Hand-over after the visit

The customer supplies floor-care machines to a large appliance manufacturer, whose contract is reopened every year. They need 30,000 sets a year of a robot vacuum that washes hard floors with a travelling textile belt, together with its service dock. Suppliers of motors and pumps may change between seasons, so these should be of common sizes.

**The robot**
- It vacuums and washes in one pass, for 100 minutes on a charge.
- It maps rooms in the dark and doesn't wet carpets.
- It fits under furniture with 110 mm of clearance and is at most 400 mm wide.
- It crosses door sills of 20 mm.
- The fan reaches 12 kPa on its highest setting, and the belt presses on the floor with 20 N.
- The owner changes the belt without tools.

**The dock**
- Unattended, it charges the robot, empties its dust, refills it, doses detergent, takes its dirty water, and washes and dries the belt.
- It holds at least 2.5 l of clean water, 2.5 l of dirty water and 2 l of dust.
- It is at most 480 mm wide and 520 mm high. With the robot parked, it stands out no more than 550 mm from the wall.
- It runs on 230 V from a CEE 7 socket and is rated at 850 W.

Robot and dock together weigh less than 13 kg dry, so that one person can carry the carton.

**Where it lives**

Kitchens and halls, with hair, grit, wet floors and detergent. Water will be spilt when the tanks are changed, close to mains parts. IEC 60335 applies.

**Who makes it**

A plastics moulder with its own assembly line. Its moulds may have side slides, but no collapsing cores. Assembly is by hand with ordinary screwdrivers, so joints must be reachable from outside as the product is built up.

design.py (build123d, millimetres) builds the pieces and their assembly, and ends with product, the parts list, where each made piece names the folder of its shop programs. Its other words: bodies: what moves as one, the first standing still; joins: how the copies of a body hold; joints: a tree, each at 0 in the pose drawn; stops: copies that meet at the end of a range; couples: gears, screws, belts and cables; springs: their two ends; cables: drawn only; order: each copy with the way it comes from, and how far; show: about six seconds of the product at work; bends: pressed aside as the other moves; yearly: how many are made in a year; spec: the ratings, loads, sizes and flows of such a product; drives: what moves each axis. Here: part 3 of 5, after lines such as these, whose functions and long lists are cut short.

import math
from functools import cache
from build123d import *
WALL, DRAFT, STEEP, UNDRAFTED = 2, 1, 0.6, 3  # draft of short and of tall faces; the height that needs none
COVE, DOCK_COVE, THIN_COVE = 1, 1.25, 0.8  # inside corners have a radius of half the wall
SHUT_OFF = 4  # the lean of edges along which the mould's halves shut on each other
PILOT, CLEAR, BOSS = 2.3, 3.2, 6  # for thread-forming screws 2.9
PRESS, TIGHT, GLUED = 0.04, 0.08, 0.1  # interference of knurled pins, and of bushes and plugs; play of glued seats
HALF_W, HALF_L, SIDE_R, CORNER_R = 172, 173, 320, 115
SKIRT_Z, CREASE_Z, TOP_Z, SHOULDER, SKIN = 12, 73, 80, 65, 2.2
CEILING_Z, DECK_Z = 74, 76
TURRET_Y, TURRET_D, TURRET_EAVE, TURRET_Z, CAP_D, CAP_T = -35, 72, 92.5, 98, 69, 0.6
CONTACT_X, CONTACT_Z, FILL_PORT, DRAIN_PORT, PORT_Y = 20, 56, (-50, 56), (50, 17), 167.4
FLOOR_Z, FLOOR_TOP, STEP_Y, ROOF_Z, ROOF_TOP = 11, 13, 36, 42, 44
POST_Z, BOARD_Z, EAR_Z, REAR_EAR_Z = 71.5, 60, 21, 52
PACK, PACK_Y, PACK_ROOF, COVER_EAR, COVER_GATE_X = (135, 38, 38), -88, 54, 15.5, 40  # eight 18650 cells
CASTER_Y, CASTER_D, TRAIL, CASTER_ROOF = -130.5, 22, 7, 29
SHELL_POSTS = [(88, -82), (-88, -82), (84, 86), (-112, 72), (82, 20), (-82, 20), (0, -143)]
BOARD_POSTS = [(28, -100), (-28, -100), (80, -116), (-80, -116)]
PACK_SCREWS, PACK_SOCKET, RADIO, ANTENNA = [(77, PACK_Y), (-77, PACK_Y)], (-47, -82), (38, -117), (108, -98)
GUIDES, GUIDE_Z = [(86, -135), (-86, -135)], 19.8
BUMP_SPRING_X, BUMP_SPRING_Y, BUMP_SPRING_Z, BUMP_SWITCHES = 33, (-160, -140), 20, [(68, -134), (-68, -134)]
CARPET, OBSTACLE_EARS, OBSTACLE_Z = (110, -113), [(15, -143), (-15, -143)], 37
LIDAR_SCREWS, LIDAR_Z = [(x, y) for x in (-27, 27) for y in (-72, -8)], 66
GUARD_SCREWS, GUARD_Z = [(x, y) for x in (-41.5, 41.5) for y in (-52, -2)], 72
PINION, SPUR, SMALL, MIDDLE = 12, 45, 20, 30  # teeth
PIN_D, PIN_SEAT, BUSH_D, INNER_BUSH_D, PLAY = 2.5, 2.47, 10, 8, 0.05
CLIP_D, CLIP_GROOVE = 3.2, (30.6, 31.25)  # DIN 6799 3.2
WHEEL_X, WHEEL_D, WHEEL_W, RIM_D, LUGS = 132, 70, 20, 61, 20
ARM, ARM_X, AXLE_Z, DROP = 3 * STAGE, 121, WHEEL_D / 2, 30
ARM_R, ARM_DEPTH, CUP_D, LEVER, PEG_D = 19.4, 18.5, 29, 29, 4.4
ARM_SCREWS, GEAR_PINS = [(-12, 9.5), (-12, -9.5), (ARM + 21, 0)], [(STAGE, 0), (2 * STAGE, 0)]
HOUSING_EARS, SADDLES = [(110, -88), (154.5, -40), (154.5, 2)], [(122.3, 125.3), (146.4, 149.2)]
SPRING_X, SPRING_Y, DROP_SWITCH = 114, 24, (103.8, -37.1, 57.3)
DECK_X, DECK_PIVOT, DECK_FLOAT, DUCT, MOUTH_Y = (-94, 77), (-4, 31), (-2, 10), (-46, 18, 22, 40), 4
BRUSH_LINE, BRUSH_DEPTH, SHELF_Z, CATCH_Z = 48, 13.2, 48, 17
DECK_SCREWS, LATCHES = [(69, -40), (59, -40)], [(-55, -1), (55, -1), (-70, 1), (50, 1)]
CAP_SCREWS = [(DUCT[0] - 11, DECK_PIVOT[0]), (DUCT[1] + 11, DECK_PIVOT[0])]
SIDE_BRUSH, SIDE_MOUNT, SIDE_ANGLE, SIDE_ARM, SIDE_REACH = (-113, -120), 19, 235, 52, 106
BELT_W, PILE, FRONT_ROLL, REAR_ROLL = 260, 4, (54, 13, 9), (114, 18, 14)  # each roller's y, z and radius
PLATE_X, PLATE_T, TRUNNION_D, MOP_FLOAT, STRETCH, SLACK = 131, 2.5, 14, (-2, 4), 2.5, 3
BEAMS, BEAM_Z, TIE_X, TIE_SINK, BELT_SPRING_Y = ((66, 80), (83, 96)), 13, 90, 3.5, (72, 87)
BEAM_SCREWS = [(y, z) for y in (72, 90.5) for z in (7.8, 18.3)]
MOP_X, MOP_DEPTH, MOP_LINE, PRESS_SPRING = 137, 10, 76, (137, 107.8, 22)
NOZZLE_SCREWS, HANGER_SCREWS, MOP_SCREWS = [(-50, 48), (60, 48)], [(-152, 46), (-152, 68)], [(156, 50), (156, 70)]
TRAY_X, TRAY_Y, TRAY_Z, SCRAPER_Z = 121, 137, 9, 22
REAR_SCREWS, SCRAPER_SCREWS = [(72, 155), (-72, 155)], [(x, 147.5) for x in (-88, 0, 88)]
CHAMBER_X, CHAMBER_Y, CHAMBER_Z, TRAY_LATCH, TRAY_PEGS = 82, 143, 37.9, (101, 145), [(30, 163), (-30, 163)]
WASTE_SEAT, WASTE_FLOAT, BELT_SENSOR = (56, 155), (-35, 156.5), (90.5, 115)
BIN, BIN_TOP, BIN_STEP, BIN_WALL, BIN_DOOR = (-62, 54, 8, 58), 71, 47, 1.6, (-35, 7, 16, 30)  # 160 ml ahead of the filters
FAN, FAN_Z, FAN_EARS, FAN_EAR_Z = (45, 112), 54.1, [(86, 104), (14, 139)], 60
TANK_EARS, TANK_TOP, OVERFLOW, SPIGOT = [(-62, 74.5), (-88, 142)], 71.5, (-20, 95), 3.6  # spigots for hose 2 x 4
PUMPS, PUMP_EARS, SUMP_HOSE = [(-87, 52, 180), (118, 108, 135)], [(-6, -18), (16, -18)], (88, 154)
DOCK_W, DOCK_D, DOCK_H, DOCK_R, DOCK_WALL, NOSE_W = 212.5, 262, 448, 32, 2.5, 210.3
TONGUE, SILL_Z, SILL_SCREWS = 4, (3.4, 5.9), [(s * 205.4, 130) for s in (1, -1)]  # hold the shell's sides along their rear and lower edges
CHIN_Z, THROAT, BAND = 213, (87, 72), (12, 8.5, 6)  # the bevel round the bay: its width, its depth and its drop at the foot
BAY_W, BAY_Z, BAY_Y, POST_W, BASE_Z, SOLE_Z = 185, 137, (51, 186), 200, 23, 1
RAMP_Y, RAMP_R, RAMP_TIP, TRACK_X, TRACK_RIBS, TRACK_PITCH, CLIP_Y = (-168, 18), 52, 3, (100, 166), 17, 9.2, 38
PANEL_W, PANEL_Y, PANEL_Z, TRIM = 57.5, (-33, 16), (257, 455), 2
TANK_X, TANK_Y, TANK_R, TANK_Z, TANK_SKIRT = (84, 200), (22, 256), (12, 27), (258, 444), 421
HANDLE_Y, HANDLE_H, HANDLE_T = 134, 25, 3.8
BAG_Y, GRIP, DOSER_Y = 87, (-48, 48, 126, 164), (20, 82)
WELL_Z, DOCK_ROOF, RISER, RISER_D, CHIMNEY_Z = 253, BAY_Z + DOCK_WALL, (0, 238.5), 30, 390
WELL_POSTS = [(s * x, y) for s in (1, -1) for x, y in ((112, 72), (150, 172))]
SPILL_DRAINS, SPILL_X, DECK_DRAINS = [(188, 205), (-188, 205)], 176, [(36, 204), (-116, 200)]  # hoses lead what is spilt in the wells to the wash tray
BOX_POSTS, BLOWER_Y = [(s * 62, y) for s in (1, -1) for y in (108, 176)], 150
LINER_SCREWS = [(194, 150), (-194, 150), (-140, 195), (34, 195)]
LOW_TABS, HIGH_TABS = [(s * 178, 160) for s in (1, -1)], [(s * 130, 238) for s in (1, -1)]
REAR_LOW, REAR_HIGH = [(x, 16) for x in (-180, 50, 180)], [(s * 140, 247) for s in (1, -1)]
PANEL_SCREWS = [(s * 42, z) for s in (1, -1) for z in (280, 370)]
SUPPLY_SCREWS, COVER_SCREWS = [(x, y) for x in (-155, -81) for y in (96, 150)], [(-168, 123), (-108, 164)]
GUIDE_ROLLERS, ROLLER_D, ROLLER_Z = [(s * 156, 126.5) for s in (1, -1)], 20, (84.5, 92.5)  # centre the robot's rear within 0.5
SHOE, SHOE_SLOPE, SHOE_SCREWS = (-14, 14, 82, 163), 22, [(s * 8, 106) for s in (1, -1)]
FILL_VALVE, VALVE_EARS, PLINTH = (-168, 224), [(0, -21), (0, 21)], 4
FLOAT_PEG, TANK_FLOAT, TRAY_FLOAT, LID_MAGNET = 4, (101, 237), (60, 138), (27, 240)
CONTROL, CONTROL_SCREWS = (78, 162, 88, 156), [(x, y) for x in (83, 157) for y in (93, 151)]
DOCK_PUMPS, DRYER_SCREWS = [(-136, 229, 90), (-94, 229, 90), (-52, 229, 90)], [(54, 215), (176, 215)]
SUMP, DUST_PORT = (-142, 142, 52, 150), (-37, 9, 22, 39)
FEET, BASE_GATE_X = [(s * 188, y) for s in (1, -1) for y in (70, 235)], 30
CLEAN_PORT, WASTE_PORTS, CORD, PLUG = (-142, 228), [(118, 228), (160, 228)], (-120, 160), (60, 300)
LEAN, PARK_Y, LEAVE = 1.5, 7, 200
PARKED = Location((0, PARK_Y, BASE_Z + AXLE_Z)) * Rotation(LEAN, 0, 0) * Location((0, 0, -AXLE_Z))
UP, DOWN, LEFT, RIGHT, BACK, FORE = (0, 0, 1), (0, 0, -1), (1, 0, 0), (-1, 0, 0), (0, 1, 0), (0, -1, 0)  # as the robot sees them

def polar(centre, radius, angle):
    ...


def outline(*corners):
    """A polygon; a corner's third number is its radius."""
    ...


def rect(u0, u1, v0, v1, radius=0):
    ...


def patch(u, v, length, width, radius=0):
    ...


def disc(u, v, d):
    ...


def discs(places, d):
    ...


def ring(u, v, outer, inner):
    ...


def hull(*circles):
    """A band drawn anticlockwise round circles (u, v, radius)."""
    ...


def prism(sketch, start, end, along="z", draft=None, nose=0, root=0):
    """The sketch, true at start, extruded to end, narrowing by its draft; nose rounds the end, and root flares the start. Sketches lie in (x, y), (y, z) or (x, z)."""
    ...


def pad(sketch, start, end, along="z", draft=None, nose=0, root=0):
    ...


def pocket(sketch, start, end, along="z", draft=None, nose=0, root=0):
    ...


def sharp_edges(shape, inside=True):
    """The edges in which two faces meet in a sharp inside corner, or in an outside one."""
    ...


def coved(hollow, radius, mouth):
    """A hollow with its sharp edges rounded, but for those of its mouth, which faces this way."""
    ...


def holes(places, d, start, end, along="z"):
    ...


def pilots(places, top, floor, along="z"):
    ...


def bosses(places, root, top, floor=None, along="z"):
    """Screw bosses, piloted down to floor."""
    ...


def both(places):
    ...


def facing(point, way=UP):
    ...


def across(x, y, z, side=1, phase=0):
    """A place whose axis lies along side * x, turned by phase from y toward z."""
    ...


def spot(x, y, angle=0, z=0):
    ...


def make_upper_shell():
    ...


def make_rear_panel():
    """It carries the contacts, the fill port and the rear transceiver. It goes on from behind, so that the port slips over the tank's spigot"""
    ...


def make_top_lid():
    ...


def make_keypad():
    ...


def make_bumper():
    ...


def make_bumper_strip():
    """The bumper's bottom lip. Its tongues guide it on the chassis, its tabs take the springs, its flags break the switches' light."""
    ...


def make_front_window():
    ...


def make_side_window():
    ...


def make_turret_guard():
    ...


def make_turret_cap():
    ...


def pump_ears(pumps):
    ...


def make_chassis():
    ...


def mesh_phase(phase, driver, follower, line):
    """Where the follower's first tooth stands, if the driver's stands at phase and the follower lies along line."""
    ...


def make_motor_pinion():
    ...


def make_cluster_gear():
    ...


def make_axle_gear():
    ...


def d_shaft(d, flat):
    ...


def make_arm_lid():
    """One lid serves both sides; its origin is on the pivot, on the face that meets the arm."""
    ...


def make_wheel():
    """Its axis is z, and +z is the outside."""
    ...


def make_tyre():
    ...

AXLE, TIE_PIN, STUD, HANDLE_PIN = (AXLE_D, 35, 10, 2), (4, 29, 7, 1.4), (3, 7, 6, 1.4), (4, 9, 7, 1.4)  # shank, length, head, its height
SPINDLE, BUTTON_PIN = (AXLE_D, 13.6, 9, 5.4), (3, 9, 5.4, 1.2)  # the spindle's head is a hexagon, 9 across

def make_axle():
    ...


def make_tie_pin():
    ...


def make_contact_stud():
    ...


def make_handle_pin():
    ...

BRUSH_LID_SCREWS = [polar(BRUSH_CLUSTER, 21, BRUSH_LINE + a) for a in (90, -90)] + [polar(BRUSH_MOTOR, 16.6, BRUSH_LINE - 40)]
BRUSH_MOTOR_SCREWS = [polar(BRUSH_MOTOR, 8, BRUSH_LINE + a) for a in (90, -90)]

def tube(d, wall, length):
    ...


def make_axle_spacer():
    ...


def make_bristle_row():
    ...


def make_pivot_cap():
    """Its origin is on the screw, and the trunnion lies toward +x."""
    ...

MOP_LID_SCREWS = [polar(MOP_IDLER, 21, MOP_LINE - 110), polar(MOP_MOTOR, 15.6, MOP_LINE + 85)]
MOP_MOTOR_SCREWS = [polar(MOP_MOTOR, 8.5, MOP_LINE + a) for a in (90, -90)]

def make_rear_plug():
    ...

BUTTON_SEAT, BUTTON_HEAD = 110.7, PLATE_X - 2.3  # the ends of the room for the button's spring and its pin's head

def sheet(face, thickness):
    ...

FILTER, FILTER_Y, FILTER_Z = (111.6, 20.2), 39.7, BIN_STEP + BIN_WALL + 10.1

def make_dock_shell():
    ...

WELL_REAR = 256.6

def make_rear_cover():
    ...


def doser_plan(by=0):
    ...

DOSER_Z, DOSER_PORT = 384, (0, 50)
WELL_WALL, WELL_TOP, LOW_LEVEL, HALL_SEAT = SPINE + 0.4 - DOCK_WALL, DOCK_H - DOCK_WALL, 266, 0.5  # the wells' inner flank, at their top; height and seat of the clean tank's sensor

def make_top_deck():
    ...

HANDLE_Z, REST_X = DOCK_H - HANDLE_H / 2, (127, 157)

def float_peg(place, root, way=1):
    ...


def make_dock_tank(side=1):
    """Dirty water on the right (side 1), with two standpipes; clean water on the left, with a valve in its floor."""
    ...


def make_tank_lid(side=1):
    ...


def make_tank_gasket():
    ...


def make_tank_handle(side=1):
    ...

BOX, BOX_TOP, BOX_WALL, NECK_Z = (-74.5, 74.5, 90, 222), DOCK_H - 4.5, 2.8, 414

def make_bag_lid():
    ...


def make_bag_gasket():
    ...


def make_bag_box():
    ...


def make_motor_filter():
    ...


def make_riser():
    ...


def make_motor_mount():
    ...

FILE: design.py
def make_detergent_cup():
    low = DOSER_Z + 5
    with BuildPart() as cup:
        pad(doser_plan(0.6), DOCK_H + 2, low)
        pocket(doser_plan(2.1), DOCK_H + 2, low + WALL, nose=THIN_COVE)
        pad([patch(x, DOSER_PORT[1], 1.4, 40) for x in (-35, 35)], low, DOSER_Z + DOCK_WALL)
        holes([DOSER_PORT], 14, low, low + WALL)
    return cup.part


def make_detergent_lid():
    with BuildPart() as lid:
        pad(rect(-PANEL_W, PANEL_W, PANEL_Y[1] + 0.3, BAG_Y - 0.5, 2), DOCK_H, PANEL_Z[1])
        fillet(lid.faces().sort_by(Axis.Z)[-1].edges(), 1)
        pocket(rect(1.8 - PANEL_W, PANEL_W - 1.8, PANEL_Y[1] + 2.1, BAG_Y - 2.3, 1.2), DOCK_H, PANEL_Z[1] - WALL, nose=COVE)
        pad(doser_plan(2.3) - doser_plan(3.7), PANEL_Z[1] - WALL, DOCK_H)
    return lid.part


KEY_BOARD, KEY_BOARD_Z, KEY_SOCKET, TOUCH_KEYS = (-40, 40, -27, 8), 448.4, (40, -16, 0), both([(9, -2)])


def make_panel_housing():
    (front, rear), (low, high) = PANEL_Y, PANEL_Z
    seat = high - WALL
    with BuildPart() as housing:
        pad(rect(-PANEL_W - 0.3, PANEL_W + 0.3, low - 0.3, high + 4, 3), 0, front + WALL, "y")
        pocket(rect(1.9 - PANEL_W, PANEL_W - 1.9, low + 1.9, high + 10, 1.6), 0, front + 2 * WALL, "y", nose=COVE)
        pocket(rect(-70, 70, front, 5), high + 10, seat, draft=0)
        pad([rect(s * (PANEL_W - 2), s * PANEL_W, DOCK_H + 0.1, seat) for s in (1, -1)], -1, rear, "y", STEEP)
        pad([rect(x - 1, x + 1, KEY_BOARD_Z - 6, KEY_BOARD_Z + 0.05) for x in (-34, 0, 34)], front + 2 * WALL, -2, "y", STEEP)  # carry the key board
        bosses(PANEL_SCREWS, front + 2 * WALL, 0, -11, "y")
        holes([(0, (low + high) / 2)], 8, front + WALL, front + 2 * WALL, "y")  # clears the sprue on the face's back
    return housing.part


def trim_bar(top):
    """The trim beside the keys, seen from the side; its underside slopes"""
    (front, rear), under = PANEL_Y, PANEL_Z[1] - WALL
    return outline((front + WALL, under), (rear, under + 0.45), (rear, top), (front + WALL, top))


def make_panel_trim():
    (front, rear), (low, high) = PANEL_Y, PANEL_Z
    with BuildPart() as trim:
        pad(rect(-PANEL_W, PANEL_W, low, high, 2.5) - rect(TRIM - PANEL_W, PANEL_W - TRIM, low + TRIM, high - TRIM, 1), front, front + WALL, "y")
        for s in (1, -1):
            pad(trim_bar(PANEL_Z[1]), s * (PANEL_W - TRIM), s * PANEL_W, "x")
    return trim.part


def make_panel_face():
    return sheet(patch(0, 0, 2 * (PANEL_W - TRIM) - 0.2, PANEL_Z[1] - PANEL_Z[0] - 2 * TRIM - 0.2, 1), WALL)


def make_key_plate():
    with BuildPart() as plate:
        pad(rect(TRIM + 0.1 - PANEL_W, PANEL_W - TRIM - 0.1, PANEL_Y[0] + WALL + 0.1, PANEL_Y[1]), -WALL, 0)
        pad(rect(2.4 - PANEL_W, PANEL_W - 2.4, PANEL_Y[1] - 1.6, PANEL_Y[1]), -WALL, DOCK_H + 0.2 - PANEL_Z[1])
        pocket([ring(x, y, 14, 12) for x, y in TOUCH_KEYS], 0, -0.3)
    return plate.part


def make_key_board():
    return sheet(rect(*KEY_BOARD, 1), 1)


def make_control_board():
    return sheet(rect(*CONTROL, 2) - discs(CONTROL_SCREWS, CLEAR), 1.6)


# Dock frame


def docked(x, y, z):
    """Where a point of the parked robot lies."""
    return tuple((PARKED * Location((x, y, z))).position)


def rear_y(x, z):
    """The robot's rear face at x and z."""
    radius = SIDE_R + (CREASE_Z - z) * math.tan(math.radians(DRAFT))
    return HALF_L - SIDE_R + math.sqrt(radius**2 - x * x)


CHARGE_AT, BEACON_Z = docked(CONTACT_X, rear_y(CONTACT_X, CONTACT_Z) + STUD[3] + 0.28, CONTACT_Z), docked(0, HALF_L + 6, CONTACT_Z)[2]
NOZZLES_AT, NOZZLE_REACH = [(x, docked(x, PORT_Y, z)[2]) for x, z in (FILL_PORT, DRAIN_PORT)], 15.5
AIR_SLOT, HOSE_SLOT, SLOT_Z, CANOPY, CANOPY_Y, POST_Y = (64, 166, 36 + PLINTH), (-38, 14), 34, (57, 169), 238, 104


def bay_wall(z):
    """The bay's drafted rear wall, where a flange at height z touches it."""
    return BAY_Y[1] + 1.2 - (z + 5 - BASE_Z) * math.tan(math.radians(STEEP))


def bay_plan(by=0):
    return rect(-BAY_W - by, BAY_W + by, 0, BAY_Y[1] + 1.2 + by, 3 + by)


def post_room():
    """All that lies ahead of the posts' leaning rear edges."""
    lean = (DOCK_ROOF - BASE_Z) * math.tan(math.radians(SHUT_OFF))
    return prism(outline((0, BASE_Z), (POST_Y, BASE_Z), (POST_Y - lean, DOCK_ROOF), (0, DOCK_ROOF)), -250, 250, "x", 0)


def post_hollows(by=0):
    return [rect(s * (BAY_W + 1.3 - by), s * (POST_W - 1.3 + by), BAY_Y[0] + 2.2 - by, 120, 3 + by) for s in (1, -1)]

def make_bay_liner():
    front, rear = BAY_Y
    with BuildPart() as liner:
        pad(bay_plan(DOCK_WALL), BASE_Z, DOCK_ROOF, nose=3)
        pocket(rect(-200, 200, -5, front + 3), DOCK_ROOF, BASE_Z)
        pad(rect(-BAY_W, BAY_W, front - 0.2, front + 6), BAY_Z, DOCK_ROOF)
        add([post & post_room() for post in prism([rect(s * (BAY_W - 3), s * (POST_W + 1.1), front - 0.2, 110) for s in (1, -1)], DOCK_ROOF, BASE_Z)])  # the posts beside the bay
        pocket(post_hollows(), DOCK_ROOF, BASE_Z + DOCK_WALL, nose=DOCK_COVE)
        pocket(bay_plan(), BASE_Z, BAY_Z, nose=DOCK_COVE)
        # Feet, posts and seats
        pad([patch(x - math.copysign(1.7, x), y, 13, 14, 1) if abs(x) > BAY_W else patch(x, y - 1.5, 14, 11.6, 1) for x, y in LINER_SCREWS], BASE_Z, BASE_Z + DOCK_WALL)
        holes(LINER_SCREWS, CLEAR, BASE_Z, BASE_Z + DOCK_WALL)
        pad(discs(WELL_POSTS + BOX_POSTS, 15), DOCK_ROOF, WELL_Z - 9, root=COVE)
        pad(discs(WELL_POSTS + BOX_POSTS, 7), WELL_Z - 9, WELL_Z)
        pocket(discs(WELL_POSTS + BOX_POSTS, 11), BAY_Z, WELL_Z - 11)
        pilots(BOX_POSTS, WELL_Z, WELL_Z - 12)
        holes(WELL_POSTS, 3, WELL_Z, WELL_Z - 9)
        pad(discs(GUIDE_ROLLERS, 14), BAY_Z, ROLLER_Z[1] + 0.3, root=COVE)
        pocket(discs(GUIDE_ROLLERS, 10), DOCK_ROOF, ROLLER_Z[1] + 2.5)
        pad(discs(GUIDE_ROLLERS, BOSS + 0.2), ROLLER_Z[1] + 0.3, ROLLER_Z[0], draft=STEEP)
        pilots(GUIDE_ROLLERS, ROLLER_Z[0], ROLLER_Z[1] + 2.5)
        holes(SHOE_SCREWS, CLEAR, BAY_Z, DOCK_ROOF)
        pad(rect(*CANOPY, rear - 3, CANOPY_Y, 1), BAY_Z, DOCK_ROOF)  # drips from the tank's seats fall behind the dryer
        pad(rect(*CANOPY, rear - 1, CANOPY_Y - 1) - rect(CANOPY[0] + 1.6, CANOPY[1] - 1.6, rear + 0.6, CANOPY_Y), DOCK_ROOF, DOCK_ROOF + 3)
        bosses(SUPPLY_SCREWS + COVER_SCREWS + CONTROL_SCREWS, DOCK_ROOF, DOCK_ROOF + 8, DOCK_ROOF - 1)
        pad(ring(0, BLOWER_Y, 70.4, 66.4), DOCK_ROOF, DOCK_ROOF + 5)
        pad(rect(-72.8, -71, 70, 170), DOCK_ROOF, DOCK_ROOF + 30, root=THIN_COVE)  # parts the mains supply from the rest
        pad([rect(x - 6, x + 6, front, front + 2.6) for x, z in LOW_TABS], DOCK_ROOF, LOW_TABS[0][1] + 6, draft=STEEP)
        holes(LOW_TABS, CLEAR, front - 1, front + 4, "y")
        pocket(discs([*both([(CONTACT_X, CHARGE_AT[2])]), *NOZZLES_AT, (0, BEACON_Z)], 8), rear - 2, rear + 6, "y", 0)
        grille = [rect(x, x + 7, rear - 2, rear + 6) for x in range(AIR_SLOT[0] + 3, AIR_SLOT[1] - 7, 9)]  # keeps fingers from the dryer
        pocket(grille, BASE_Z, AIR_SLOT[2])
        pocket([rect(*HOSE_SLOT, rear - 2, rear + 6), *[patch(s * SPILL_X, rear + 2, 10, 8) for s in (1, -1)]], BASE_Z, SLOT_Z)
    return liner.part


def shoe_body(by=0):
    x0, x1, y0, y1 = SHOE
    knee, heel = (docked(0, y, TOP_Z + 0.02)[1:] for y in (144, 165))
    toe, up = knee[1] + (knee[0] - y0 + 9) * math.tan(math.radians(SHOE_SLOPE)), 1.1 * by
    sole = prism(outline((y0 - 9, 150), (y0 - 9, toe + up), (knee[0], knee[1] + up, 20), (heel[0], heel[1] + up), (heel[0], 150)), x0 - 1, x1 + 1, "x", 0)
    return (prism(rect(x0 + by, x1 - by, y0 + by, y1 - by, 3 - 0.75 * by), BAY_Z, 100) & sole).solid()


def make_parking_shoe():
    """The reversing robot's rear slides down its slope, against the mop's springs."""
    with BuildPart() as shoe:
        add(shoe_body())
        add(coved(shoe_body(WALL), COVE, UP), mode=Mode.SUBTRACT)
        add([boss & shoe_body(1) for boss in prism(discs(SHOE_SCREWS, BOSS), BAY_Z, 120, draft=-STEEP)])
        pilots(SHOE_SCREWS, BAY_Z, BAY_Z - 8)
    return shoe.part


def make_guide_roller():
    width = ROLLER_Z[1] - ROLLER_Z[0]
    with BuildPart() as roller:
        for side in (1, -1):
            pad(disc(0, 0, ROLLER_D), 0, side * width / 2, draft=3)
            pocket(ring(0, 0, ROLLER_D - 4, 10), side * width / 2, side * 1)
        holes([(0, 0)], BOSS + 0.45, -width, width)
    return roller.part


def cover_plan(by=0):
    (x0, y0), (x1, y1) = SUPPLY_SCREWS[0], SUPPLY_SCREWS[-1]
    return rect(x0 - 7.5 + by, x1 + 7.5 - by, y0 - 7.5 + by, y1 + 7.5 - by, 5.5 - by)


COVER_Z, COVER_DRAFT = (DOCK_ROOF + 0.3, DOCK_ROOF + 8, DOCK_ROOF + 36), 3  # its rim, ears and top; its slotted walls lean


def cover_ears(radius):
    roots = [(SUPPLY_SCREWS[0][0] - 6, COVER_SCREWS[0][1]), (COVER_SCREWS[1][0], SUPPLY_SCREWS[-1][1] + 6)]
    return [hull((*screw, radius), (*root, radius)) for screw, root in zip(COVER_SCREWS, roots)]


def under_cover_ears():
    """The ears' cores rise here."""
    return prism(cover_ears(5.2), COVER_Z[0], COVER_Z[1], draft=SHUT_OFF)


def make_supply_cover():
    """It keeps fingers and drips off the mains board."""
    (x0, y0), (x1, y1), (rim, ear_z, top) = SUPPLY_SCREWS[0], SUPPLY_SCREWS[-1], COVER_Z
    with BuildPart() as cover:
        pad(cover_plan(), rim, top, draft=COVER_DRAFT, nose=COVE + 1.8)
        pad(cover_ears(4.5), ear_z, ear_z + WALL)
        add(under_cover_ears(), mode=Mode.SUBTRACT)
        pocket(cover_plan(1.8), rim, top - 1.8, draft=COVER_DRAFT, nose=COVE)
        pocket([patch(x0 + x, y1 + 6, 7, 8) for x in (21, 35)] + [patch(x0 + 58, y1 + 6, 5, 8), patch(x0 + 44, y0 - 6, 5, 8)], DOCK_ROOF, DOCK_ROOF + 20)  # for the leads
        pocket([patch(x, y, 9, 3) for x in (x0 - 6, x1 + 6) for y in (100, 108, 138, 146)], DOCK_ROOF, top - 6)  # vents
        holes(COVER_SCREWS, CLEAR, ear_z, ear_z + WALL)
    return cover.part


SEAL_SEAT, FOLD, FOLD_PITCH, CUP_WALL = 5.4, 2.6, 3.4, 1.3  # the port seal stands in a recess as deep as its five folds are thick
CUP = [(0, 0), *[(FOLD * (k % 2), 0.7 + k * FOLD_PITCH) for k in range(5)], (FOLD + 0.6, 0.7 + 5 * FOLD_PITCH)]  # how far its inside stands out from the dust port, at each height


def cup(by, profile=CUP):
    x0, x1, y0, y1 = DUST_PORT
    loop = lambda out, z: (Plane.XY.offset(z) * patch(0, 0, x1 - x0 + 2 * out, y1 - y0 + 2 * out, 3 + out)).outer_wire()
    return Solid.make_loft([loop(out + by, z) for out, z in profile], ruled=True)


def make_port_seal():
    """A bellows: it rises to the robot's floor, where suction presses its lip on, and it folds into its recess under the passing belt."""
    with BuildPart() as seal:
        add(cup(CUP_WALL))
        add(cup(0), mode=Mode.SUBTRACT)
        split(bisect_by=Plane.XY.offset(CUP[-1][1] - 0.4).rotated((LEAN, 0, 0)), keep=Keep.BOTTOM)  # the lip leans with the parked robot
    return seal.part


def dust_channel(by=0):
    """From the port under the robot's bin, round the wash tray, to the riser."""
    x, y = RISER
    return outline((10 + by, 21.5 - by, 4 + by), (10 + by, 48.5 + by, 4 + by), (-149 + by, 48.5 + by, 8 - by), (-149 + by, y - 14 - by, 8 - by), (x + 15 + by, y - 14 - by, 8 + by),
                   (x + 15 + by, y + 14 + by, 8 + by), (-176 - by, y + 14 + by, 28 + by), (-176 - by, 21.5 - by, 28 + by))


def valve_ears():
    return [(FILL_VALVE[0] + u, FILL_VALVE[1] + v) for u, v in VALVE_EARS]


BASE_Y = (RAMP_Y[1], DOCK_D - DOCK_WALL - 0.1)


def base_plan(by=0):
    half, front, rear = POST_W + 1.3 - by, BASE_Y[0] + by, BASE_Y[1] - by
    return outline((-half, front, 0.8 * by), (half, front, 0.8 * by), (half, rear, 14 - by), (-half, rear, 14 - by))


def make_dock_base():
    (front, rear), under, seat = BASE_Y, BASE_Z - DOCK_WALL, BASE_Z - SEAL_SEAT
    x0, x1, y0, y1 = SUMP
    with BuildPart() as base:
        pad(base_plan(), SOLE_Z, BASE_Z, draft=STEEP)
        pocket(base_plan(DOCK_WALL), SOLE_Z, under, draft=STEEP, nose=DOCK_COVE)
        pad(rect(x0 - 2.2, x1 + 2.2, y0 - 2.2, y1 + 2.2, 10), under, 5, root=DOCK_COVE)
        pad(dust_channel(1.8), under, SOLE_Z + 1.6, draft=STEEP, root=COVE)
        ribs = [rect(-146, 40, 182, 183.6), rect(50, POST_W - 0.5, 182, 183.6), rect(18, POST_W - 0.5, 32, 33.6), rect(165, 166.6, 33, rear - 2), rect(80, 81.6, 151, rear - 2)]
        pad(ribs, under, 5, draft=STEEP, root=THIN_COVE)
        pad(discs(FEET, 15), under, 3, root=COVE)
        pocket(discs(FEET, 11), BASE_Z, 5)
        pocket(rect(*SUMP, 8), BASE_Z, 7.2, nose=DOCK_COVE)
        pocket(dust_channel(1.8), SOLE_Z, SOLE_Z + 1.6)
        pocket(dust_channel(), SOLE_Z, under, draft=STEEP, nose=COVE)
        pad(rect(DUST_PORT[0] - 6.8, DUST_PORT[1] + 6.8, front + 1, DUST_PORT[3] + 6.8, 1), under + 0.5, seat - WALL)
        pocket(rect(DUST_PORT[0] - 4.6, DUST_PORT[1] + 4.6, 0, DUST_PORT[3] + 4.6, 2), BASE_Z, seat)
        pocket(rect(*DUST_PORT, 3), seat, seat - WALL)
        holes([RISER], RISER_D - 3, BASE_Z, under)
        pad(ring(*RISER, RISER_D + 4.4, RISER_D + 0.1), BASE_Z, BASE_Z + 3)
        bosses(LINER_SCREWS, under, under - 8, BASE_Z)
        bosses(pump_ears(DOCK_PUMPS) + valve_ears(), BASE_Z, BASE_Z + 8, BASE_Z - 1.2)
        bosses(DRYER_SCREWS, BASE_Z, BASE_Z + PLINTH + 8, BASE_Z)
        pad([patch(x, 211, 1.6, 36) for x in (AIR_SLOT[0] + 8, AIR_SLOT[1] - 8)], BASE_Z, BASE_Z + PLINTH)  # the dryer stands clear of the deck
        holes(DECK_DRAINS, 8, BASE_Z, under)
        pad([hull((x, y, 3.2), (x - math.copysign(2.4, x), y, 3.2)) for x, y in SILL_SCREWS], SILL_Z[1], SILL_Z[1] + 9)
        pilots(SILL_SCREWS, SILL_Z[1], SILL_Z[1] + 9)
        pad([rect(x - 3.2, x + 3.2, rear - 11, rear - 1) for x, z in REAR_LOW], under, REAR_LOW[0][1] - 3.2)
        pilots(REAR_LOW, rear, rear - 9, "y")
        pocket([patch(s * (POST_W + 1.3), CLIP_Y - 4, 2.2, 5.4) for s in (1, -1)], BASE_Z, SOLE_Z)  # catch the ramp's clips
    return base.part


def make_channel_cover():
    with BuildPart() as cover:
        pad(dust_channel(1.6), SOLE_Z, SOLE_Z + 1.6)
        pad(dust_channel(-0.2) - dust_channel(-1.4), SOLE_Z + 1.6, SOLE_Z + 3)
    return cover.part


def make_wash_tray():
    """The robot floods its belt from its own nozzles, and runs it over slanted ribs that reach 1.5 into the pile and overlap across its width."""
    x0, x1, y0, y1 = SUMP
    belt = [docked(0, y, 1.5)[1:] for y in (FRONT_ROLL[0], REAR_ROLL[0])]
    ribs = [outline((s * (x - 1.1), 56), (s * (x + 1.1), 56), (s * (x + 27.1), 126), (s * (x + 24.9), 126)) for s in (1, -1) for x in range(3, 109, 21)]
    with BuildPart() as tray:
        pad(rect(x0 + 0.5, x1 - 0.5, y0 + 0.5, y1 - 0.5, 7.5), BASE_Z, 7.2, nose=COVE + 1.8)
        pocket(rect(x0 + 2.3, x1 - 2.3, y0 + 2.3, y1 - 2.3, 5.7), BASE_Z, 9)
        crest = prism(outline((belt[0][0] - 4, 8), (belt[1][0] + 4.5, 8), (belt[1][0] + 4, belt[1][1] - 3), belt[1], belt[0], (belt[0][0] - 3.5, belt[0][1] - 3)), x0, x1, "x", 0)
        add([rib & crest for rib in prism(ribs, 9, 30, draft=STEEP)])
        fillet(sharp_edges(tray), COVE)
        pad(discs([polar((-18, 138), 7, 45 * k) for k in range(8)], 2.6), 9, 19)  # strainer round the suction hose
        float_peg(TRAY_FLOAT, 9)
    return tray.part


def ramp_z(y):
    return min(BASE_Z, RAMP_TIP + (BASE_Z - RAMP_TIP) * (y - RAMP_Y[0]) / -RAMP_Y[0])


def make_ramp():
    front, rear = RAMP_Y
    half, edge, drop = NOSE_W, POST_W + 1, BAND[2] * 0.8
    foot = lambda by: outline((by - half, rear - by, by), (by - half, front + by, RAMP_R - by), (half - by, front + by, RAMP_R - by), (half - by, rear - by, by))
    side = lambda x, down, tip: (Plane.YZ.offset(x) * outline((front - 1, -9), (rear + 1, -9), (rear + 1, BASE_Z - down), (0, BASE_Z - down), (front - 1, ramp_z(front - 1) - tip))).outer_wire()
    wedge = lambda by: Solid.make_loft([side(x, by + down, by + down / 4) for x, down in ((-half - 1, drop), (-edge, 0), (edge, 0), (half + 1, drop))], ruled=True)
    ribs = [outline((y - 1.1, ramp_z(y) - 0.6), (y + 1.1, ramp_z(y) - 0.6), (y + 0.5, ramp_z(y) + 0.9), (y - 0.5, ramp_z(y) + 0.9)) for y in (front + 2 + k * TRACK_PITCH for k in range(TRACK_RIBS))]
    chock = outline((PARK_Y - 14, BASE_Z - 1.4), (PARK_Y - 8, BASE_Z - 0.8), (PARK_Y - 9.3, BASE_Z + 1.2), (PARK_Y - 10.3, BASE_Z + 1.2))
    kerb = outline((-70, ramp_z(-70) - 0.5), (0, BASE_Z - 0.5), (rear - 1, BASE_Z - 0.5), (rear - 1, BASE_Z + 3), (0, BASE_Z + 3), (-58, ramp_z(-58) + 3))
    tyre = WHEEL_X - WHEEL_W / 2 - 0.8
    with BuildPart() as ramp:
        add(prism(foot(0), 0, BASE_Z + 1, draft=STEEP) & wedge(0))
        add(coved((prism(foot(2.2), -1, BASE_Z, draft=STEEP) & wedge(2.2)).solid(), COVE, DOWN), mode=Mode.SUBTRACT)
        webs = [rect(x - 0.75, x + 0.75, -150, rear - 1) for x in range(-180, 181, 36)]
        add([web & wedge(1) for web in prism(webs, BASE_Z, 0, draft=STEEP)])
        for s in (1, -1):
            add(prism(ribs[1:], s * TRACK_X[0], s * TRACK_X[1], "x", 0))
            add(prism(chock, s * (WHEEL_X - 15), s * (WHEEL_X + 15), "x", 0))  # keeps the parked robot on the contacts
            funnel = outline(*[(s * x, y) for x, y in ((tyre - 12.4, -71), (tyre - 10, -71), (tyre, -12), (tyre, rear), (tyre - 2.4, rear), (tyre - 2.4, -12))])
            add(prism(funnel, 10, BASE_Z + 4, draft=STEEP) & prism(kerb, s * 100, s * 130, "x", 0))  # steers the tyre from 10 aside
            add(prism(ribs[0], s * TRACK_X[0], s * (TRACK_X[1] - 8), "x", 0))
            clip = [(half - 2.2, rear - 1), (half, rear - 1), (half, CLIP_Y), (edge + 0.6, CLIP_Y), (edge - 0.6, CLIP_Y - 3.4), (edge - 0.6, CLIP_Y - 6.6), (edge + 1.6, CLIP_Y - 6.6), (edge + 1.6, CLIP_Y - 2.2, COVE), (half - 2.2, CLIP_Y - 2.2, COVE)]
            pad(outline(*[(s * x, *rest) for x, *rest in clip]), 0, 14.2, draft=STEEP)
            pocket([patch(s * half, y, 1.4, 1.4) for y in range(rear + 3, CLIP_Y - 1, 3)], 14.2, 0, draft=STEEP)  # finger grip
    return ramp.part


# Bought units, drawn by their outsides


def lump(*steps):
    """A stack of extrusions (sketch, start, end, along)."""
    with BuildPart() as unit:
        for sketch, start, end, *along in steps:
            pad(sketch, start, end, *(along or ["z"]), 0)
    return unit.part


def drilled(body, *bores):
    with BuildPart() as unit:
        add(body)
        for places, d, start, end, *along in bores:
            holes(places, d, start, end, *along)
    return unit.part


def centred(d):
    return disc(0, 0, d)


MIDDLE_HOLE = [(0, 0)]


def make_screw(d, length, head, height, point):
    """Pan head with a cross recess; the shank points down."""
    with BuildPart() as screw:
        revolve(Plane.XZ * outline((0, -length), (d / 2 - point / 2, -length), (d / 2, point - length), (d / 2, 0), (head / 2, 0), (head / 2, height, height / 2), (0, height)), Axis.Z)
        pocket(patch(0, 0, head / 2, d / 5) + patch(0, 0, d / 5, head / 2), height, height / 3, draft=0)
    return screw.part


def make_can_motor(d, length, boss, shaft, screws, thread, encoder=False):
    """The front lies on z = 0 and the screws along y."""
    back = [(centred(d - 2), -length - 1.5, -length - 2.7), (centred(12), -length, -length - 5)] if encoder else [(centred(10), -length, -length - 2.5), ([patch(0, s * d / 3, 2.8, 0.4) for s in (1, -1)], -length, -length - 2.6)]
    body = lump((centred(d), 0, 5 - length), (centred(d - 1), 5 - length, -length), (centred(boss), 0, 1.8), *back)
    return drilled(body, (MIDDLE_HOLE, shaft + 0.04, 2, -8), ([(0, screws), (0, -screws)], thread, 0, -5))


def make_shaft(d, length, flat=0, tapped=0):
    shaft = lump((centred(d), -7.9, 2.4), (d_shaft(d, flat) if flat else centred(d), 2.4, length))
    return drilled(shaft, (MIDDLE_HOLE, tapped, length, length - 6)) if tapped else shaft


def make_fan():
    x, y = FAN
    ears = [(u - x, v - y) for u, v in FAN_EARS]
    ear_z = FAN_EAR_Z - FAN_Z
    body = lump((centred(70), 0, 16), (rect(14, 35, -38, 0), 0, 16), (centred(44), 16, 19), ([hull((u, v, 4.5), (u * 0.75, v * 0.75, 4.5)) for u, v in ears], ear_z, ear_z + WALL))
    with BuildPart() as fan:
        add(drilled(body, (MIDDLE_HOLE, 30, 0, 2), (MIDDLE_HOLE, 64, 1.5, 14), (MIDDLE_HOLE, 3.04, 14, 18), (ears, CLEAR, 0, 16)))
        pocket(rect(15.5, 33.5, -38, 0), 1.5, 14, draft=0)
    return fan.part


def make_impeller():
    blades = [outline(polar((0, 0), 11, a), polar((0, 0), 27, a + 38), polar((0, 0), 27, a + 41), polar((0, 0), 11, a + 7)) for a in range(0, 360, 40)]
    return lump((centred(56), 11.5, 13), (blades, 3, 11.5), (centred(3), 13, 17.9))


def make_lidar_base():
    screws = [(x, y - TURRET_Y) for x, y in LIDAR_SCREWS]
    body = lump((rect(-32, 32, -42, 31.5, 5), 0, WALL), (centred(52), -7, 0), (disc(13, -31, 16), -7, 0), (disc(13, -36, 7), WALL, 5), (centred(20), WALL, 8))
    return drilled(body, (screws, CLEAR, 0, WALL))


def make_lidar_head():
    with BuildPart() as head:
        add(drilled(lump((centred(56), WALL + 0.3, 6), (centred(60), 6, 27)), (MIDDLE_HOLE, 20.1, 0, 8.1)))
        holes([(-9, 20), (9, 20)], 8, -31, -25, "y")
    return head.part


def make_obstacle_module():
    body = lump((rect(-55, 55, -160, -148, 3), 0, 19), ([rect(x - 5, x + 5, -150, y + 4, 2) for x, y in OBSTACLE_EARS], 0, WALL))
    return drilled(body, (OBSTACLE_EARS, CLEAR, 0, WALL), ([(-45, 10), (0, 10), (45, 10)], 8, -161, -158, "y"))


def make_pump(upright=False):
    ears = [hull((u, -8, 4), (u, v, 4)) for u, v in PUMP_EARS]
    barbs = (discs([(13, -6), (13, 6)], 5), 25, 32) if upright else (discs([(-6, 18), (6, 18)], 3), 20, 25, "x")
    body = lump((disc(0, 12, 24), -22, 4, "x"), (rect(-12, 12, 0, 25, 4), 4, 20, "x"), barbs, (ears, 8, 8 + WALL))
    return drilled(body, (PUMP_EARS, CLEAR, 8, 8 + WALL))


def make_drop_switch():
    """A 13 x 6 subminiature switch, lying flat; its leaf points along -y."""
    with BuildPart() as switch:
        add(drilled(lump((rect(-6.4, 6.4, -5, 1.5), 0, 5.8), ([patch(x, 3, 0.5, 3.5) for x in (-5, 0, 5)], 2.3, 3.5)), ([(-3.25, 0), (3.25, 0)], 2, 0, 6)))
        add(make_switch_leaf(), mode=Mode.SUBTRACT)
    return switch.part


def make_switch_leaf():
    return lump((outline((5.7, -1.5), (5.5, -1.5), (5.5, -5.45), (-5.2, -7.6), (-5.2, -7.8), (5.7, -5.6)), 1.3, 4.5))


def make_port():
    """A grommet with a funnel; the flange stands on z = 0."""
    with BuildPart() as port:
        revolve(Plane.XZ * outline((2.85, -8), (4.3, -8), (4.3, -3.2), (5.8, -3.2), (5.8, -SKIN), (5.15, -SKIN), (5.15, 0), (7, 0), (7, 2.5), (5.5, 2.5), (2.85, -0.5)), Axis.Z)
    return port.part


def make_dock_nozzle():
    """Its collar bears on the bay's wall at z = 0. Its tip seals in the bore of the robot's port, and so doesn't push the robot out."""
    tip, wall = -NOZZLE_REACH, DOCK_WALL + 0.2
    with BuildPart() as nozzle:
        revolve(Plane.XZ * outline((1.75, tip), (2.3, tip), (3, tip + 1.5), (3, tip + 7), (4.5, -1.5), (6, -1.5), (6, 0), (4.15, 0), (4.15, wall), (4.8, wall), (4.8, wall + 1), (2.5, wall + 1), (2.5, 11), (1.75, 11)), Axis.Z)
    return nozzle.part


VALVE_BARBS = [(6, -9), (6, 9), (-6, 0)]  # two inlets, and the outlet


def make_fill_valve():
    body = lump((patch(0, 0, 24, 30, 3), 0, 24), (discs(VALVE_BARBS, 5), 24, 32), (hull(*[(u, v, 4) for u, v in VALVE_EARS]), 8, 8 + WALL))
    return drilled(body, (VALVE_EARS, CLEAR, 8, 8 + WALL))


def make_float_valve():
    """It caps the air standpipe. Its float shuts the pipe 15 below the top, and takes its magnet away from the sensor."""
    pipe = WASTE_PORTS[0]
    body = lump((disc(*pipe, 19), 407, 416), (disc(*TANK_FLOAT, 18), 382, 416), (hull((*pipe, 9.5), (*TANK_FLOAT, 9)), 416, 424))
    return drilled(body, ([pipe], 14.85, 407, 415), ([pipe], 10, 415, 422), ([TANK_FLOAT], 12, 382, 386))


def make_tank_seat(opens=False):
    """A grommet with a lip that the tank squeezes by 0.5; the kind that opens a valve has a spigot."""
    top = [(centred(20), 0, 2), (centred(5.7), 2, 8)] if opens else [(centred(20), 0, 3)]
    return drilled(lump(*top, (centred(12.3), 0, -DOCK_WALL), (centred(13.6), -DOCK_WALL, -4), (centred(5), -4, -14)), (MIDDLE_HOLE, 3.5, 8, -14))


def make_tank_valve():
    return drilled(lump((centred(15.6), -1, 0), (centred(14.3), 0, WALL), (centred(18), WALL, 6)), (MIDDLE_HOLE, 5.5, -1, 6))


def make_suction_motor():
    fins = [rect(20, 36, -4, 4).rotate(Axis.Z, 90 * k + 45) for k in range(4)]
    return drilled(lump((centred(46), -4, 0), (centred(46), 103, 107), (centred(64), 0, 8), (patch(0, 0, 56, 56, 12), 8, 62), (fins, 8, 62), (centred(104), 62, 96), (centred(66), 96, 103)), (MIDDLE_HOLE, 42, 107, 85))


def make_power_board():
    (x0, y0), (x1, y1) = SUPPLY_SCREWS[0], SUPPLY_SCREWS[-1]
    parts = [patch(x0 + 36, y0 + 30, 26, 24), patch(x0 + 58, y0 + 16, 15, 19), patch(x0 + 58, y0 + 38, 15, 19), disc(x0 + 12, y0 + 26, 18)]
    return drilled(lump((rect(x0 - 4, x1 + 4, y0 - 4, y1 + 4, 2), 0, 1.6), (parts, 1.6, 22), (patch(x0 + 39, y1 - 2.5, 46, 7), 1.6, 12), (patch(x0 + 34, y0 + 3, 24, 7), 1.6, 10)), (SUPPLY_SCREWS, CLEAR, 0, 2))


def make_dryer():
    (x0, x1, top), low = AIR_SLOT, BASE_Z + PLINTH
    rear, ears = BAY_Y[1] + 4.5, [hull((x, y, 4.5), (x + math.copysign(9, 115 - x), y, 4.5)) for x, y in DRYER_SCREWS]
    body = lump((rect(x0 - 2, x1 + 2, rear, 232, 3), low, low + 26), (disc(115, low + 56, 76), 205, 230, "y"), (ears, low + 8, low + 10))
    with BuildPart() as dryer:
        add(drilled(body, (DRYER_SCREWS, CLEAR, low, low + 12), ([(115, low + 56)], 46, 230, 210, "y")))
        pocket(rect(x0 + 2, x1 - 2, low + 2, top - 1), rear, 222, "y", 0)
    return dryer.part


def make_pleated_filter():
    length, height = FILTER
    pleats = [(k * 3 - 52.5, 4 * (-1) ** k) for k in range(36)]
    paper = outline(*[(x, y - 0.6) for x, y in pleats], *[(x, y + 0.6) for x, y in pleats[::-1]])
    body = patch(0, 0, length, 10.2, 2.6)
    block = lump((body, -height / 2, 1.5 - height / 2), (body, height / 2 - 1.5, height / 2), (paper + (body - patch(0, 0, length - 8.6, 12)), -height / 2, height / 2))
    return block & prism(patch(0, 0, *FILTER, 1), -6, 6, "y", 0)


def make_dust_bag():
    x0, x1, y0, y1 = BOX
    low, high = WELL_Z + WALL + 5, NECK_Z + 13
    with BuildPart() as bag:
        pad(rect(x0 + 5, x1 - 5, y0 + 5, y1 - 5, 14), low, high, draft=0)
        pad(disc(0, NECK_Z, 23.6), y1 - 5, y1 + 0.5, "y", 0)
        pad(rect(-15.5, 15.5, NECK_Z - 16, BOX_TOP), y1 + 0.5, y1 + 2.5, "y")  # the collar hangs in the chimney, where suction presses it on the wall
        pocket(rect(x0 + 6, x1 - 6, y0 + 6, y1 - 6, 13), low + 1, high - 1, draft=0)
        holes([(0, NECK_Z)], 20, y1 + 3, y1 - 8, "y")
    return bag.part


def make_mains_plug():
    """CEE 7/17, lying on its side with the pins along +y."""
    return lump((disc(0, 18.4, 36.8), 0, 17.5, "y"), (disc(0, 18.4, 26), -22, 0, "y"), (disc(0, 18.4, 11), -42, -22, "y"), (discs([(-9.5, 18.4), (9.5, 18.4)], 4.8), 17.5, 36.5, "y"))


def make_cord_bushing():
    return drilled(lump((patch(0, 0, 14, 12.4, 4), 0, 6), (centred(11.1) & patch(0, 0, 12, 10), 0, -9)), (MIDDLE_HOLE, 6, 6, -9))


# The wheel spring's hooks reach round both pegs: it is stretched to 90 inside them and pulls with 16 N. It is drawn between the pegs
SPRINGS = {"wheel": (0.9, 6.7, 56, 60, SPRING_Y + ARM - PEG_D / 2), "bumper": (0.4, 5, 9, 25, BUMP_SPRING_Y[1] - BUMP_SPRING_Y[0]),  # wire, outside, coils, free and fitted length
           "belt": (0.8, 6.6, 8, 22.5, BELT_SPRING_Y[1] - BELT_SPRING_Y[0]), "mop": (0.5, 5.2, 12, 26.5, ROOF_Z - PRESS_SPRING[2]),
           "button": (0.5, 5.4, 10, 23, BUTTON_HEAD - BUTTON_PIN[3] - BUTTON_SEAT)}


def make_spring(kind):
    wire, outside, _, _, fitted = SPRINGS[kind]
    return tube(outside, wire, fitted)


# Where the gears stand as drawn

SIDES = {"left": 1, "right": -1}
FIRST_PHASE = mesh_phase(0, PINION, SPUR, 0)
SECOND_PHASE = mesh_phase(FIRST_PHASE, PINION, SPUR, 0)
AXLE_PHASE = mesh_phase(SECOND_PHASE, PINION, SPUR, 0)
BRUSH_PHASE = mesh_phase(0, MIDDLE, PINION, BRUSH_LINE)
BRUSH_MOTOR_PHASE = mesh_phase(BRUSH_PHASE, SPUR, SMALL, BRUSH_LINE)
IDLER_PHASE = mesh_phase(0, SMALL, SPUR, MOP_LINE)
MOP_MOTOR_PHASE = mesh_phase(IDLER_PHASE, SPUR, SMALL, MOP_LINE)


def in_arm(side, depth, along=0, up=0, way=-1, phase=0):
    """A place in a wheel arm, so deep behind the motor's face; it looks inward, or with way 1 outward."""
    return across(side * (ARM_X - depth), along - ARM, AXLE_Z + up, way * side, phase)


def heads(places, z, way=UP):
    return [facing((x, y, z), way) for x, y in places]


def x_heads(places, x, side=1):
    return [across(x, y, z, side) for y, z in places]


def y_heads(places, y):
    return [facing((x, y, z), BACK) for x, z in places]


def parked(groups):
    return {name: [PARKED * place for place in places] for name, places in groups.items()}


def on_wall(x, top, y, z, side):
    """A place at height z on a wall that stands at x at its top, looks along side * x and draws back by its draft."""
    lean = math.tan(math.radians(STEEP))
    return facing((x - side * (top - z) * lean, y, z), (side, 0, -lean))


HALL_SENSORS = [  # dirty tank, clean tank, wash tray and bag lid; the robot's waste tank and its belt's index
    on_wall(WELL_WALL, WELL_TOP, TANK_FLOAT[1], 388, -1), on_wall(-WELL_WALL - HALL_SEAT, WELL_TOP, TANK_FLOAT[1], LOW_LEVEL, 1), facing((TRAY_FLOAT[0], SUMP[3] + 2.1, 14), (0, 1, -math.tan(math.radians(DRAFT)))),
    on_wall(20, BOX_TOP, LID_MAGNET[1], 434, 1), PARKED * Location((*WASTE_FLOAT, ROOF_TOP)), PARKED * spot(*BELT_SENSOR, 90, ROOF_TOP),
]

# Every screw, by its size and by what it holds
SCREWS = {
    "Screw": {
        **parked({
            **{f"{name} arm": [in_arm(s, ARM_DEPTH + WALL, *p) for p in ARM_SCREWS] for name, s in SIDES.items()},
            "brush gearbox": x_heads(BRUSH_LID_SCREWS, DECK_X[1] + BRUSH_DEPTH + WALL),
            "brush deck": heads(DECK_SCREWS, SHELF_Z + 2.4),
            "caster": heads([(0, CASTER_Y)], 39.1),
            "housings": heads(both(HOUSING_EARS), EAR_Z + WALL),
            "caps": heads(CAP_SCREWS, DECK_PIVOT[1] + 2.6),
            "mop drive": heads(MOP_SCREWS, ROOF_TOP + 2.25),
            "fan": heads(FAN_EARS, FAN_EAR_Z + WALL),
            "water": heads(TANK_EARS + pump_ears(PUMPS), REAR_EAR_Z + WALL),
            "rear panel": heads(REAR_SCREWS, REAR_EAR_Z + WALL),
            "battery": heads(PACK_SCREWS, COVER_EAR - WALL, DOWN),
            "obstacle": heads(OBSTACLE_EARS, OBSTACLE_Z + WALL),
            "shell": heads(SHELL_POSTS, POST_Z + WALL),
            "lidar": heads(LIDAR_SCREWS, LIDAR_Z + WALL),
            "turret": heads(GUARD_SCREWS, GUARD_Z + WALL),
            "bumper": heads(GUIDES, GUIDE_Z + 0.8),
        }),
        "liner": heads(LINER_SCREWS, BASE_Z + DOCK_WALL),
        "dock pumps": heads(pump_ears(DOCK_PUMPS) + valve_ears(), BASE_Z + 8 + WALL),
        "dryer": heads(DRYER_SCREWS, BASE_Z + PLINTH + 8 + WALL),
        "supply cover": heads(COVER_SCREWS, DOCK_ROOF + 8 + WALL),
        "dock boards": heads(SUPPLY_SCREWS + CONTROL_SCREWS, DOCK_ROOF + 9.6),
        "bag box": heads(BOX_POSTS, WELL_Z + WALL),
        "panel": y_heads(PANEL_SCREWS, DOCK_WALL),
        "dock shell": y_heads(LOW_TABS, BAY_Y[0] + 2.4) + y_heads(HIGH_TABS, 26.45),
        "rear cover": y_heads(REAR_LOW, DOCK_D) + y_heads(REAR_HIGH, WELL_REAR + DOCK_WALL),
    },
    "Stainless screw": {
        **parked({
            "mop gearbox": x_heads(MOP_LID_SCREWS, MOP_X + MOP_DEPTH + WALL),
            "nozzle bar": heads(NOZZLE_SCREWS, ROOF_TOP),
            "hanger": heads(HANGER_SCREWS, ROOF_Z - 2.35, DOWN),
            "scraper": heads(SCRAPER_SCREWS, SCRAPER_Z + 0.8),
        }),
        "sills": heads(SILL_SCREWS, SILL_Z[0], DOWN),
        "shoe": heads(SHOE_SCREWS, DOCK_ROOF),
        "guide rollers": heads(GUIDE_ROLLERS, ROLLER_Z[0] - 0.8, DOWN),
    },
    "Board screw": parked({"board": heads(BOARD_POSTS, BOARD_Z + 1.6)}),
    "Small screw": parked({f"{end} {name} plate": x_heads(places, s * (PLATE_X + PLATE_T), s) for end, places in (("front", BEAM_SCREWS[:2]), ("rear", BEAM_SCREWS[2:])) for name, s in SIDES.items()}),
    "Motor screw": parked({
        **{f"{name} motor": [in_arm(s, WALL, 0, up) for up in (8.5, -8.5)] for name, s in SIDES.items()},
        "mop motor": x_heads(MOP_MOTOR_SCREWS, MOP_X + WALL),
        "side motor": heads([(SIDE_BRUSH[0] + s * 8.5, SIDE_BRUSH[1]) for s in (1, -1)], SIDE_MOUNT - WALL, DOWN),
    }),
    "Brush screw": parked({"brush motor": x_heads(BRUSH_MOTOR_SCREWS, DECK_X[1] + WALL), "side brush": heads([SIDE_BRUSH], 5.4, DOWN)}),
}


def screws(*uses):
    """The names of the screws that hold these things."""
    return [f"{size}-{k + 1}" for size, groups in SCREWS.items() for k, use in enumerate(u for u, places in groups.items() for _ in places) if use in uses]


def screw_places(size):
    return [place for places in SCREWS[size].values() for place in places]


if __name__ == "__main__":
    R = PARKED
    both_sides = SIDES.values()
    cluster, port, pump, dowel = make_cluster_gear(), make_port(), make_pump(), lambda length: lump((centred(PIN_D), 0, length))
    screw, board_screw = (make_screw(2.9, length, 5.5, 2.4, 2.3) for length in (9.5, 8))
    small_screw, motor_screw, brush_screw = make_screw(2.2, 9.5, 4.2, 1.8, 1.8), make_screw(3, 5, 5.6, 2.4, 0.4), make_screw(2.5, 5, 5, 2.1, 0.3)
    lid, wheel, tyre, axle, axle_gear, pinion = make_arm_lid(), make_wheel(), make_tyre(), make_axle(), make_axle_gear(), make_motor_pinion()
    wheel_motor, wheel_shaft = make_can_motor(24.4, 30.8, 6.4, 2, 8.5, 3, encoder=True), make_shaft(2, 8)
    long_bush, short_bush, gear_pin = tube(BUSH_D, 2, 6), tube(INNER_BUSH_D, 2, 4), dowel(20)
    clip = lump((ring(0, 0, 7, CLIP_D) - outline((0, -1.3), (4, -1.9), (4, 1.9), (0, 1.3)), 0, 0.6))
    wheel_spring, bumper_spring, belt_spring, mop_spring, button_spring = (make_spring(kind) for kind in SPRINGS)
    switch, leaf, cap, bristles = make_drop_switch(), make_switch_leaf(), make_pivot_cap(), make_bristle_row()
    washer, magnet, foot = tube(9, 2.9, 0.8), lump((centred(6), 0, 2)), lump((centred(10), -3, 0))
    cliff_sensor = lump((patch(0, 0, 16, 8), 0, 10))
    bumper_switch = lump((patch(0, 0, 12, 6) - patch(0, -1, 3, 6), 0, 11))
    rear_plug, tie_pin, stud, handle_pin = make_rear_plug(), make_tie_pin(), make_contact_stud(), make_handle_pin()
    mount, seat, valve_seat, valve, gasket = make_motor_mount(), make_tank_seat(), make_tank_seat(opens=True), make_tank_valve(), make_tank_gasket()
    o_ring = Torus(2.75, 0.75)
    seated = bay_wall(CHARGE_AT[2]) - CHARGE_AT[1]
    charge_pin = lump((centred(4.5), 0, seated), (centred(11), seated - 1, seated), (centred(8 - GLUED), seated, 14), (centred(2), 14, 18))  # pressed in by half its stroke
    nozzle, dock_pump, guide_roller = make_dock_nozzle(), make_pump(upright=True), make_guide_roller()
    beacon, hall_sensor = lump((centred(11), -1, 0), (centred(8 - GLUED), 0, 6.8)), lump((patch(0, 0, 12, 8, 1), 0, 3))
    level_float = drilled(lump((centred(18), 0, 12)), (MIDDLE_HOLE, FLOAT_PEG, 0, 4))
    drop_switches = [Location(DROP_SWITCH), Location((-DROP_SWITCH[0], DROP_SWITCH[1], DROP_SWITCH[2] + 5.8), (0, 180, 0))]
    spacer, duct_middle, bin_middle = make_axle_spacer(), (DUCT[0] + DUCT[1]) / 2, (BIN[0] + BIN[1]) / 2
    lying = lambda x, y, z: facing((x, y, z), BACK)
    assembly = Compound(children=[
        Location() * make_dock_base(),  # Dock base-1
        Location() * make_channel_cover(),  # Channel cover-1
        *[Location((x, y, 3)) * foot for x, y in FEET],  # Foot
        Location() * make_wash_tray(),  # Wash tray-1
        Location((duct_middle, (DUST_PORT[2] + DUST_PORT[3]) / 2, BASE_Z - SEAL_SEAT)) * make_port_seal(),  # Port seal-1
        Location() * make_ramp(),  # Ramp-1
        Location() * make_bay_liner(),  # Bay liner-1
        Location() * make_parking_shoe(),  # Parking shoe-1
        *[Location((x, y, sum(ROLLER_Z) / 2)) * guide_roller for x, y in GUIDE_ROLLERS],  # Guide roller
        Location((*RISER, BASE_Z)) * make_riser(),  # Riser-1
        *[spot(*place, BASE_Z) * dock_pump for place in DOCK_PUMPS],  # Dock pump
        Location((*FILL_VALVE, BASE_Z)) * make_fill_valve(),  # Fill valve-1
        Location() * make_dryer(),  # Dryer-1
        *[lying(s * CONTACT_X, *CHARGE_AT[1:]) * charge_pin for s in both_sides],  # Charge pin
        *[lying(x, bay_wall(z - 1), z) * nozzle for x, z in NOZZLES_AT],  # Dock nozzle
        *[place * beacon for place in (lying(0, bay_wall(BEACON_Z), BEACON_Z), R * facing((0, rear_y(0, CONTACT_Z - 5.5), CONTACT_Z), FORE))],  # Beacon
        *[place * hall_sensor for place in HALL_SENSORS],  # Hall sensor
        *[place * level_float for place in (Location((-TANK_FLOAT[0], TANK_FLOAT[1], TANK_Z[0] + WALL)), Location((*TRAY_FLOAT, 9)), R * facing((*WASTE_FLOAT, CHAMBER_Z), DOWN))],  # Float
        Location() * make_float_valve(),  # Float valve-1
        Location((0, 0, DOCK_ROOF + 8)) * make_power_board(),  # Power board-1
        Location() * make_supply_cover(),  # Supply cover-1
        Location((0, 0, DOCK_ROOF + 8)) * make_control_board(),  # Control board-1
        *[Location((0, BLOWER_Y, z)) * mount for z in (DOCK_ROOF, WELL_Z - 6)],  # Motor mount
        Location((0, BLOWER_Y, DOCK_ROOF + 5.25)) * make_suction_motor(),  # Suction motor-1
        Location() * make_bag_box(),  # Bag box-1
        Location((0, BLOWER_Y, WELL_Z + WALL)) * make_motor_filter(),  # Motor filter-1
        Location() * make_dust_bag(),  # Dust bag-1
        Location((0, 0, DOCK_H - 5.5)) * make_bag_gasket(),  # Bag gasket-1
        Location() * make_bag_lid(),  # Bag lid-1
        Location() * make_top_deck(),  # Top deck-1
        *[place * seat for place in (*heads(WASTE_PORTS, WELL_Z + DOCK_WALL), R * facing((*WASTE_SEAT, ROOF_Z), DOWN))],  # Tank seat
        *[Location(place) * valve_seat for place in ((*CLEAN_PORT, WELL_Z + DOCK_WALL), (*DOSER_PORT, DOSER_Z + DOCK_WALL))],  # Valve seat
        *[Location(place) * valve for place in ((*CLEAN_PORT, TANK_Z[0]), (*DOSER_PORT, DOSER_Z + 5))],  # Tank valve
        Location() * make_detergent_cup(),  # Detergent cup-1
        Location() * make_detergent_lid(),  # Detergent lid-1
        Location() * make_dock_shell(),  # Dock shell-1
        Location() * make_panel_housing(),  # Panel housing-1
        Location() * make_panel_trim(),  # Panel trim-1
        lying(0, PANEL_Y[0], sum(PANEL_Z) / 2) * make_panel_face(),  # Panel face-1
        Location((0, 0, PANEL_Z[1])) * make_key_plate(),  # Key plate-1
        Location((0, 0, KEY_BOARD_Z)) * make_key_board(),  # Key board-1
        Location() * make_rear_cover(),  # Rear cover-1
        lying(CORD[0], DOCK_D, CORD[1]) * make_cord_bushing(),  # Cord bushing-1
        spot(*PLUG, -90) * make_mains_plug(),  # Mains plug-1
        Location() * make_dock_tank(1),  # Dirty tank-1
        Location() * make_dock_tank(-1),  # Clean tank-1
        Location() * make_tank_lid(1),  # Dirty tank lid-1
        Location() * make_tank_lid(-1),  # Clean tank lid-1
        *[spot(s * sum(TANK_X) / 2, sum(TANK_Y) / 2, 90 - 90 * s, DOCK_H - 5) * gasket for s in both_sides],  # Tank gasket
        Location() * make_tank_handle(1),  # Dirty tank handle-1
        Location() * make_tank_handle(-1),  # Clean tank handle-1
        *[across(s * x, HANDLE_Y, HANDLE_Z, s * way) * handle_pin for s in both_sides for x, way in ((TANK_X[0] + 7, 1), (TANK_X[1] - 7, -1))],  # Handle pin
        *[across(x, HANDLE_Y, HANDLE_Z) * o_ring for x in (TANK_X[0] + 6.4, TANK_X[1] - 6.4)],  # Pin seal
        R * make_chassis(),  # Chassis-1
        R * make_upper_shell(),  # Upper shell-1
        R * make_rear_panel(),  # Rear panel-1
        R * make_top_lid(),  # Top lid-1
        *[place * magnet for place in [R * Location((x, y, DECK_Z)) for x, y in SHELL_POSTS[:4]] + [Location((*LID_MAGNET, DOCK_H - 4.5))]],  # Magnet
        R * make_keypad(),  # Keypad-1
        R * make_side_window(),  # Side window-1
        *[R * lying(s * CONTACT_X, rear_y(CONTACT_X, CONTACT_Z) + 0.25, CONTACT_Z) * stud for s in both_sides],  # Contact stud
        *[R * lying(x, PORT_Y, z) * port for x, z in (FILL_PORT, DRAIN_PORT)],  # Water port
        R * Location((0, TURRET_Y, 0)) * make_turret_guard(),  # Turret guard-1
        R * Location((0, TURRET_Y, TURRET_Z - CAP_T)) * make_turret_cap(),  # Turret cap-1
        R * Location((0, TURRET_Y, LIDAR_Z)) * make_lidar_base(),  # Lidar base-1
        R * Location((0, TURRET_Y, LIDAR_Z)) * make_lidar_head(),  # Lidar head-1
        R * make_bumper(),  # Bumper-1
        R * make_bumper_strip(),  # Bumper strip-1
        R * make_front_window(),  # Front window-1
        *[R * lying(s * BUMP_SPRING_X, BUMP_SPRING_Y[0], BUMP_SPRING_Z) * bumper_spring for s in both_sides],  # Bumper spring
        *[place * washer for place in [R * at for at in heads(GUIDES, GUIDE_Z) + heads([(0, CASTER_Y)], 38.3)] + heads(GUIDE_ROLLERS, ROLLER_Z[0], DOWN)],  # Washer
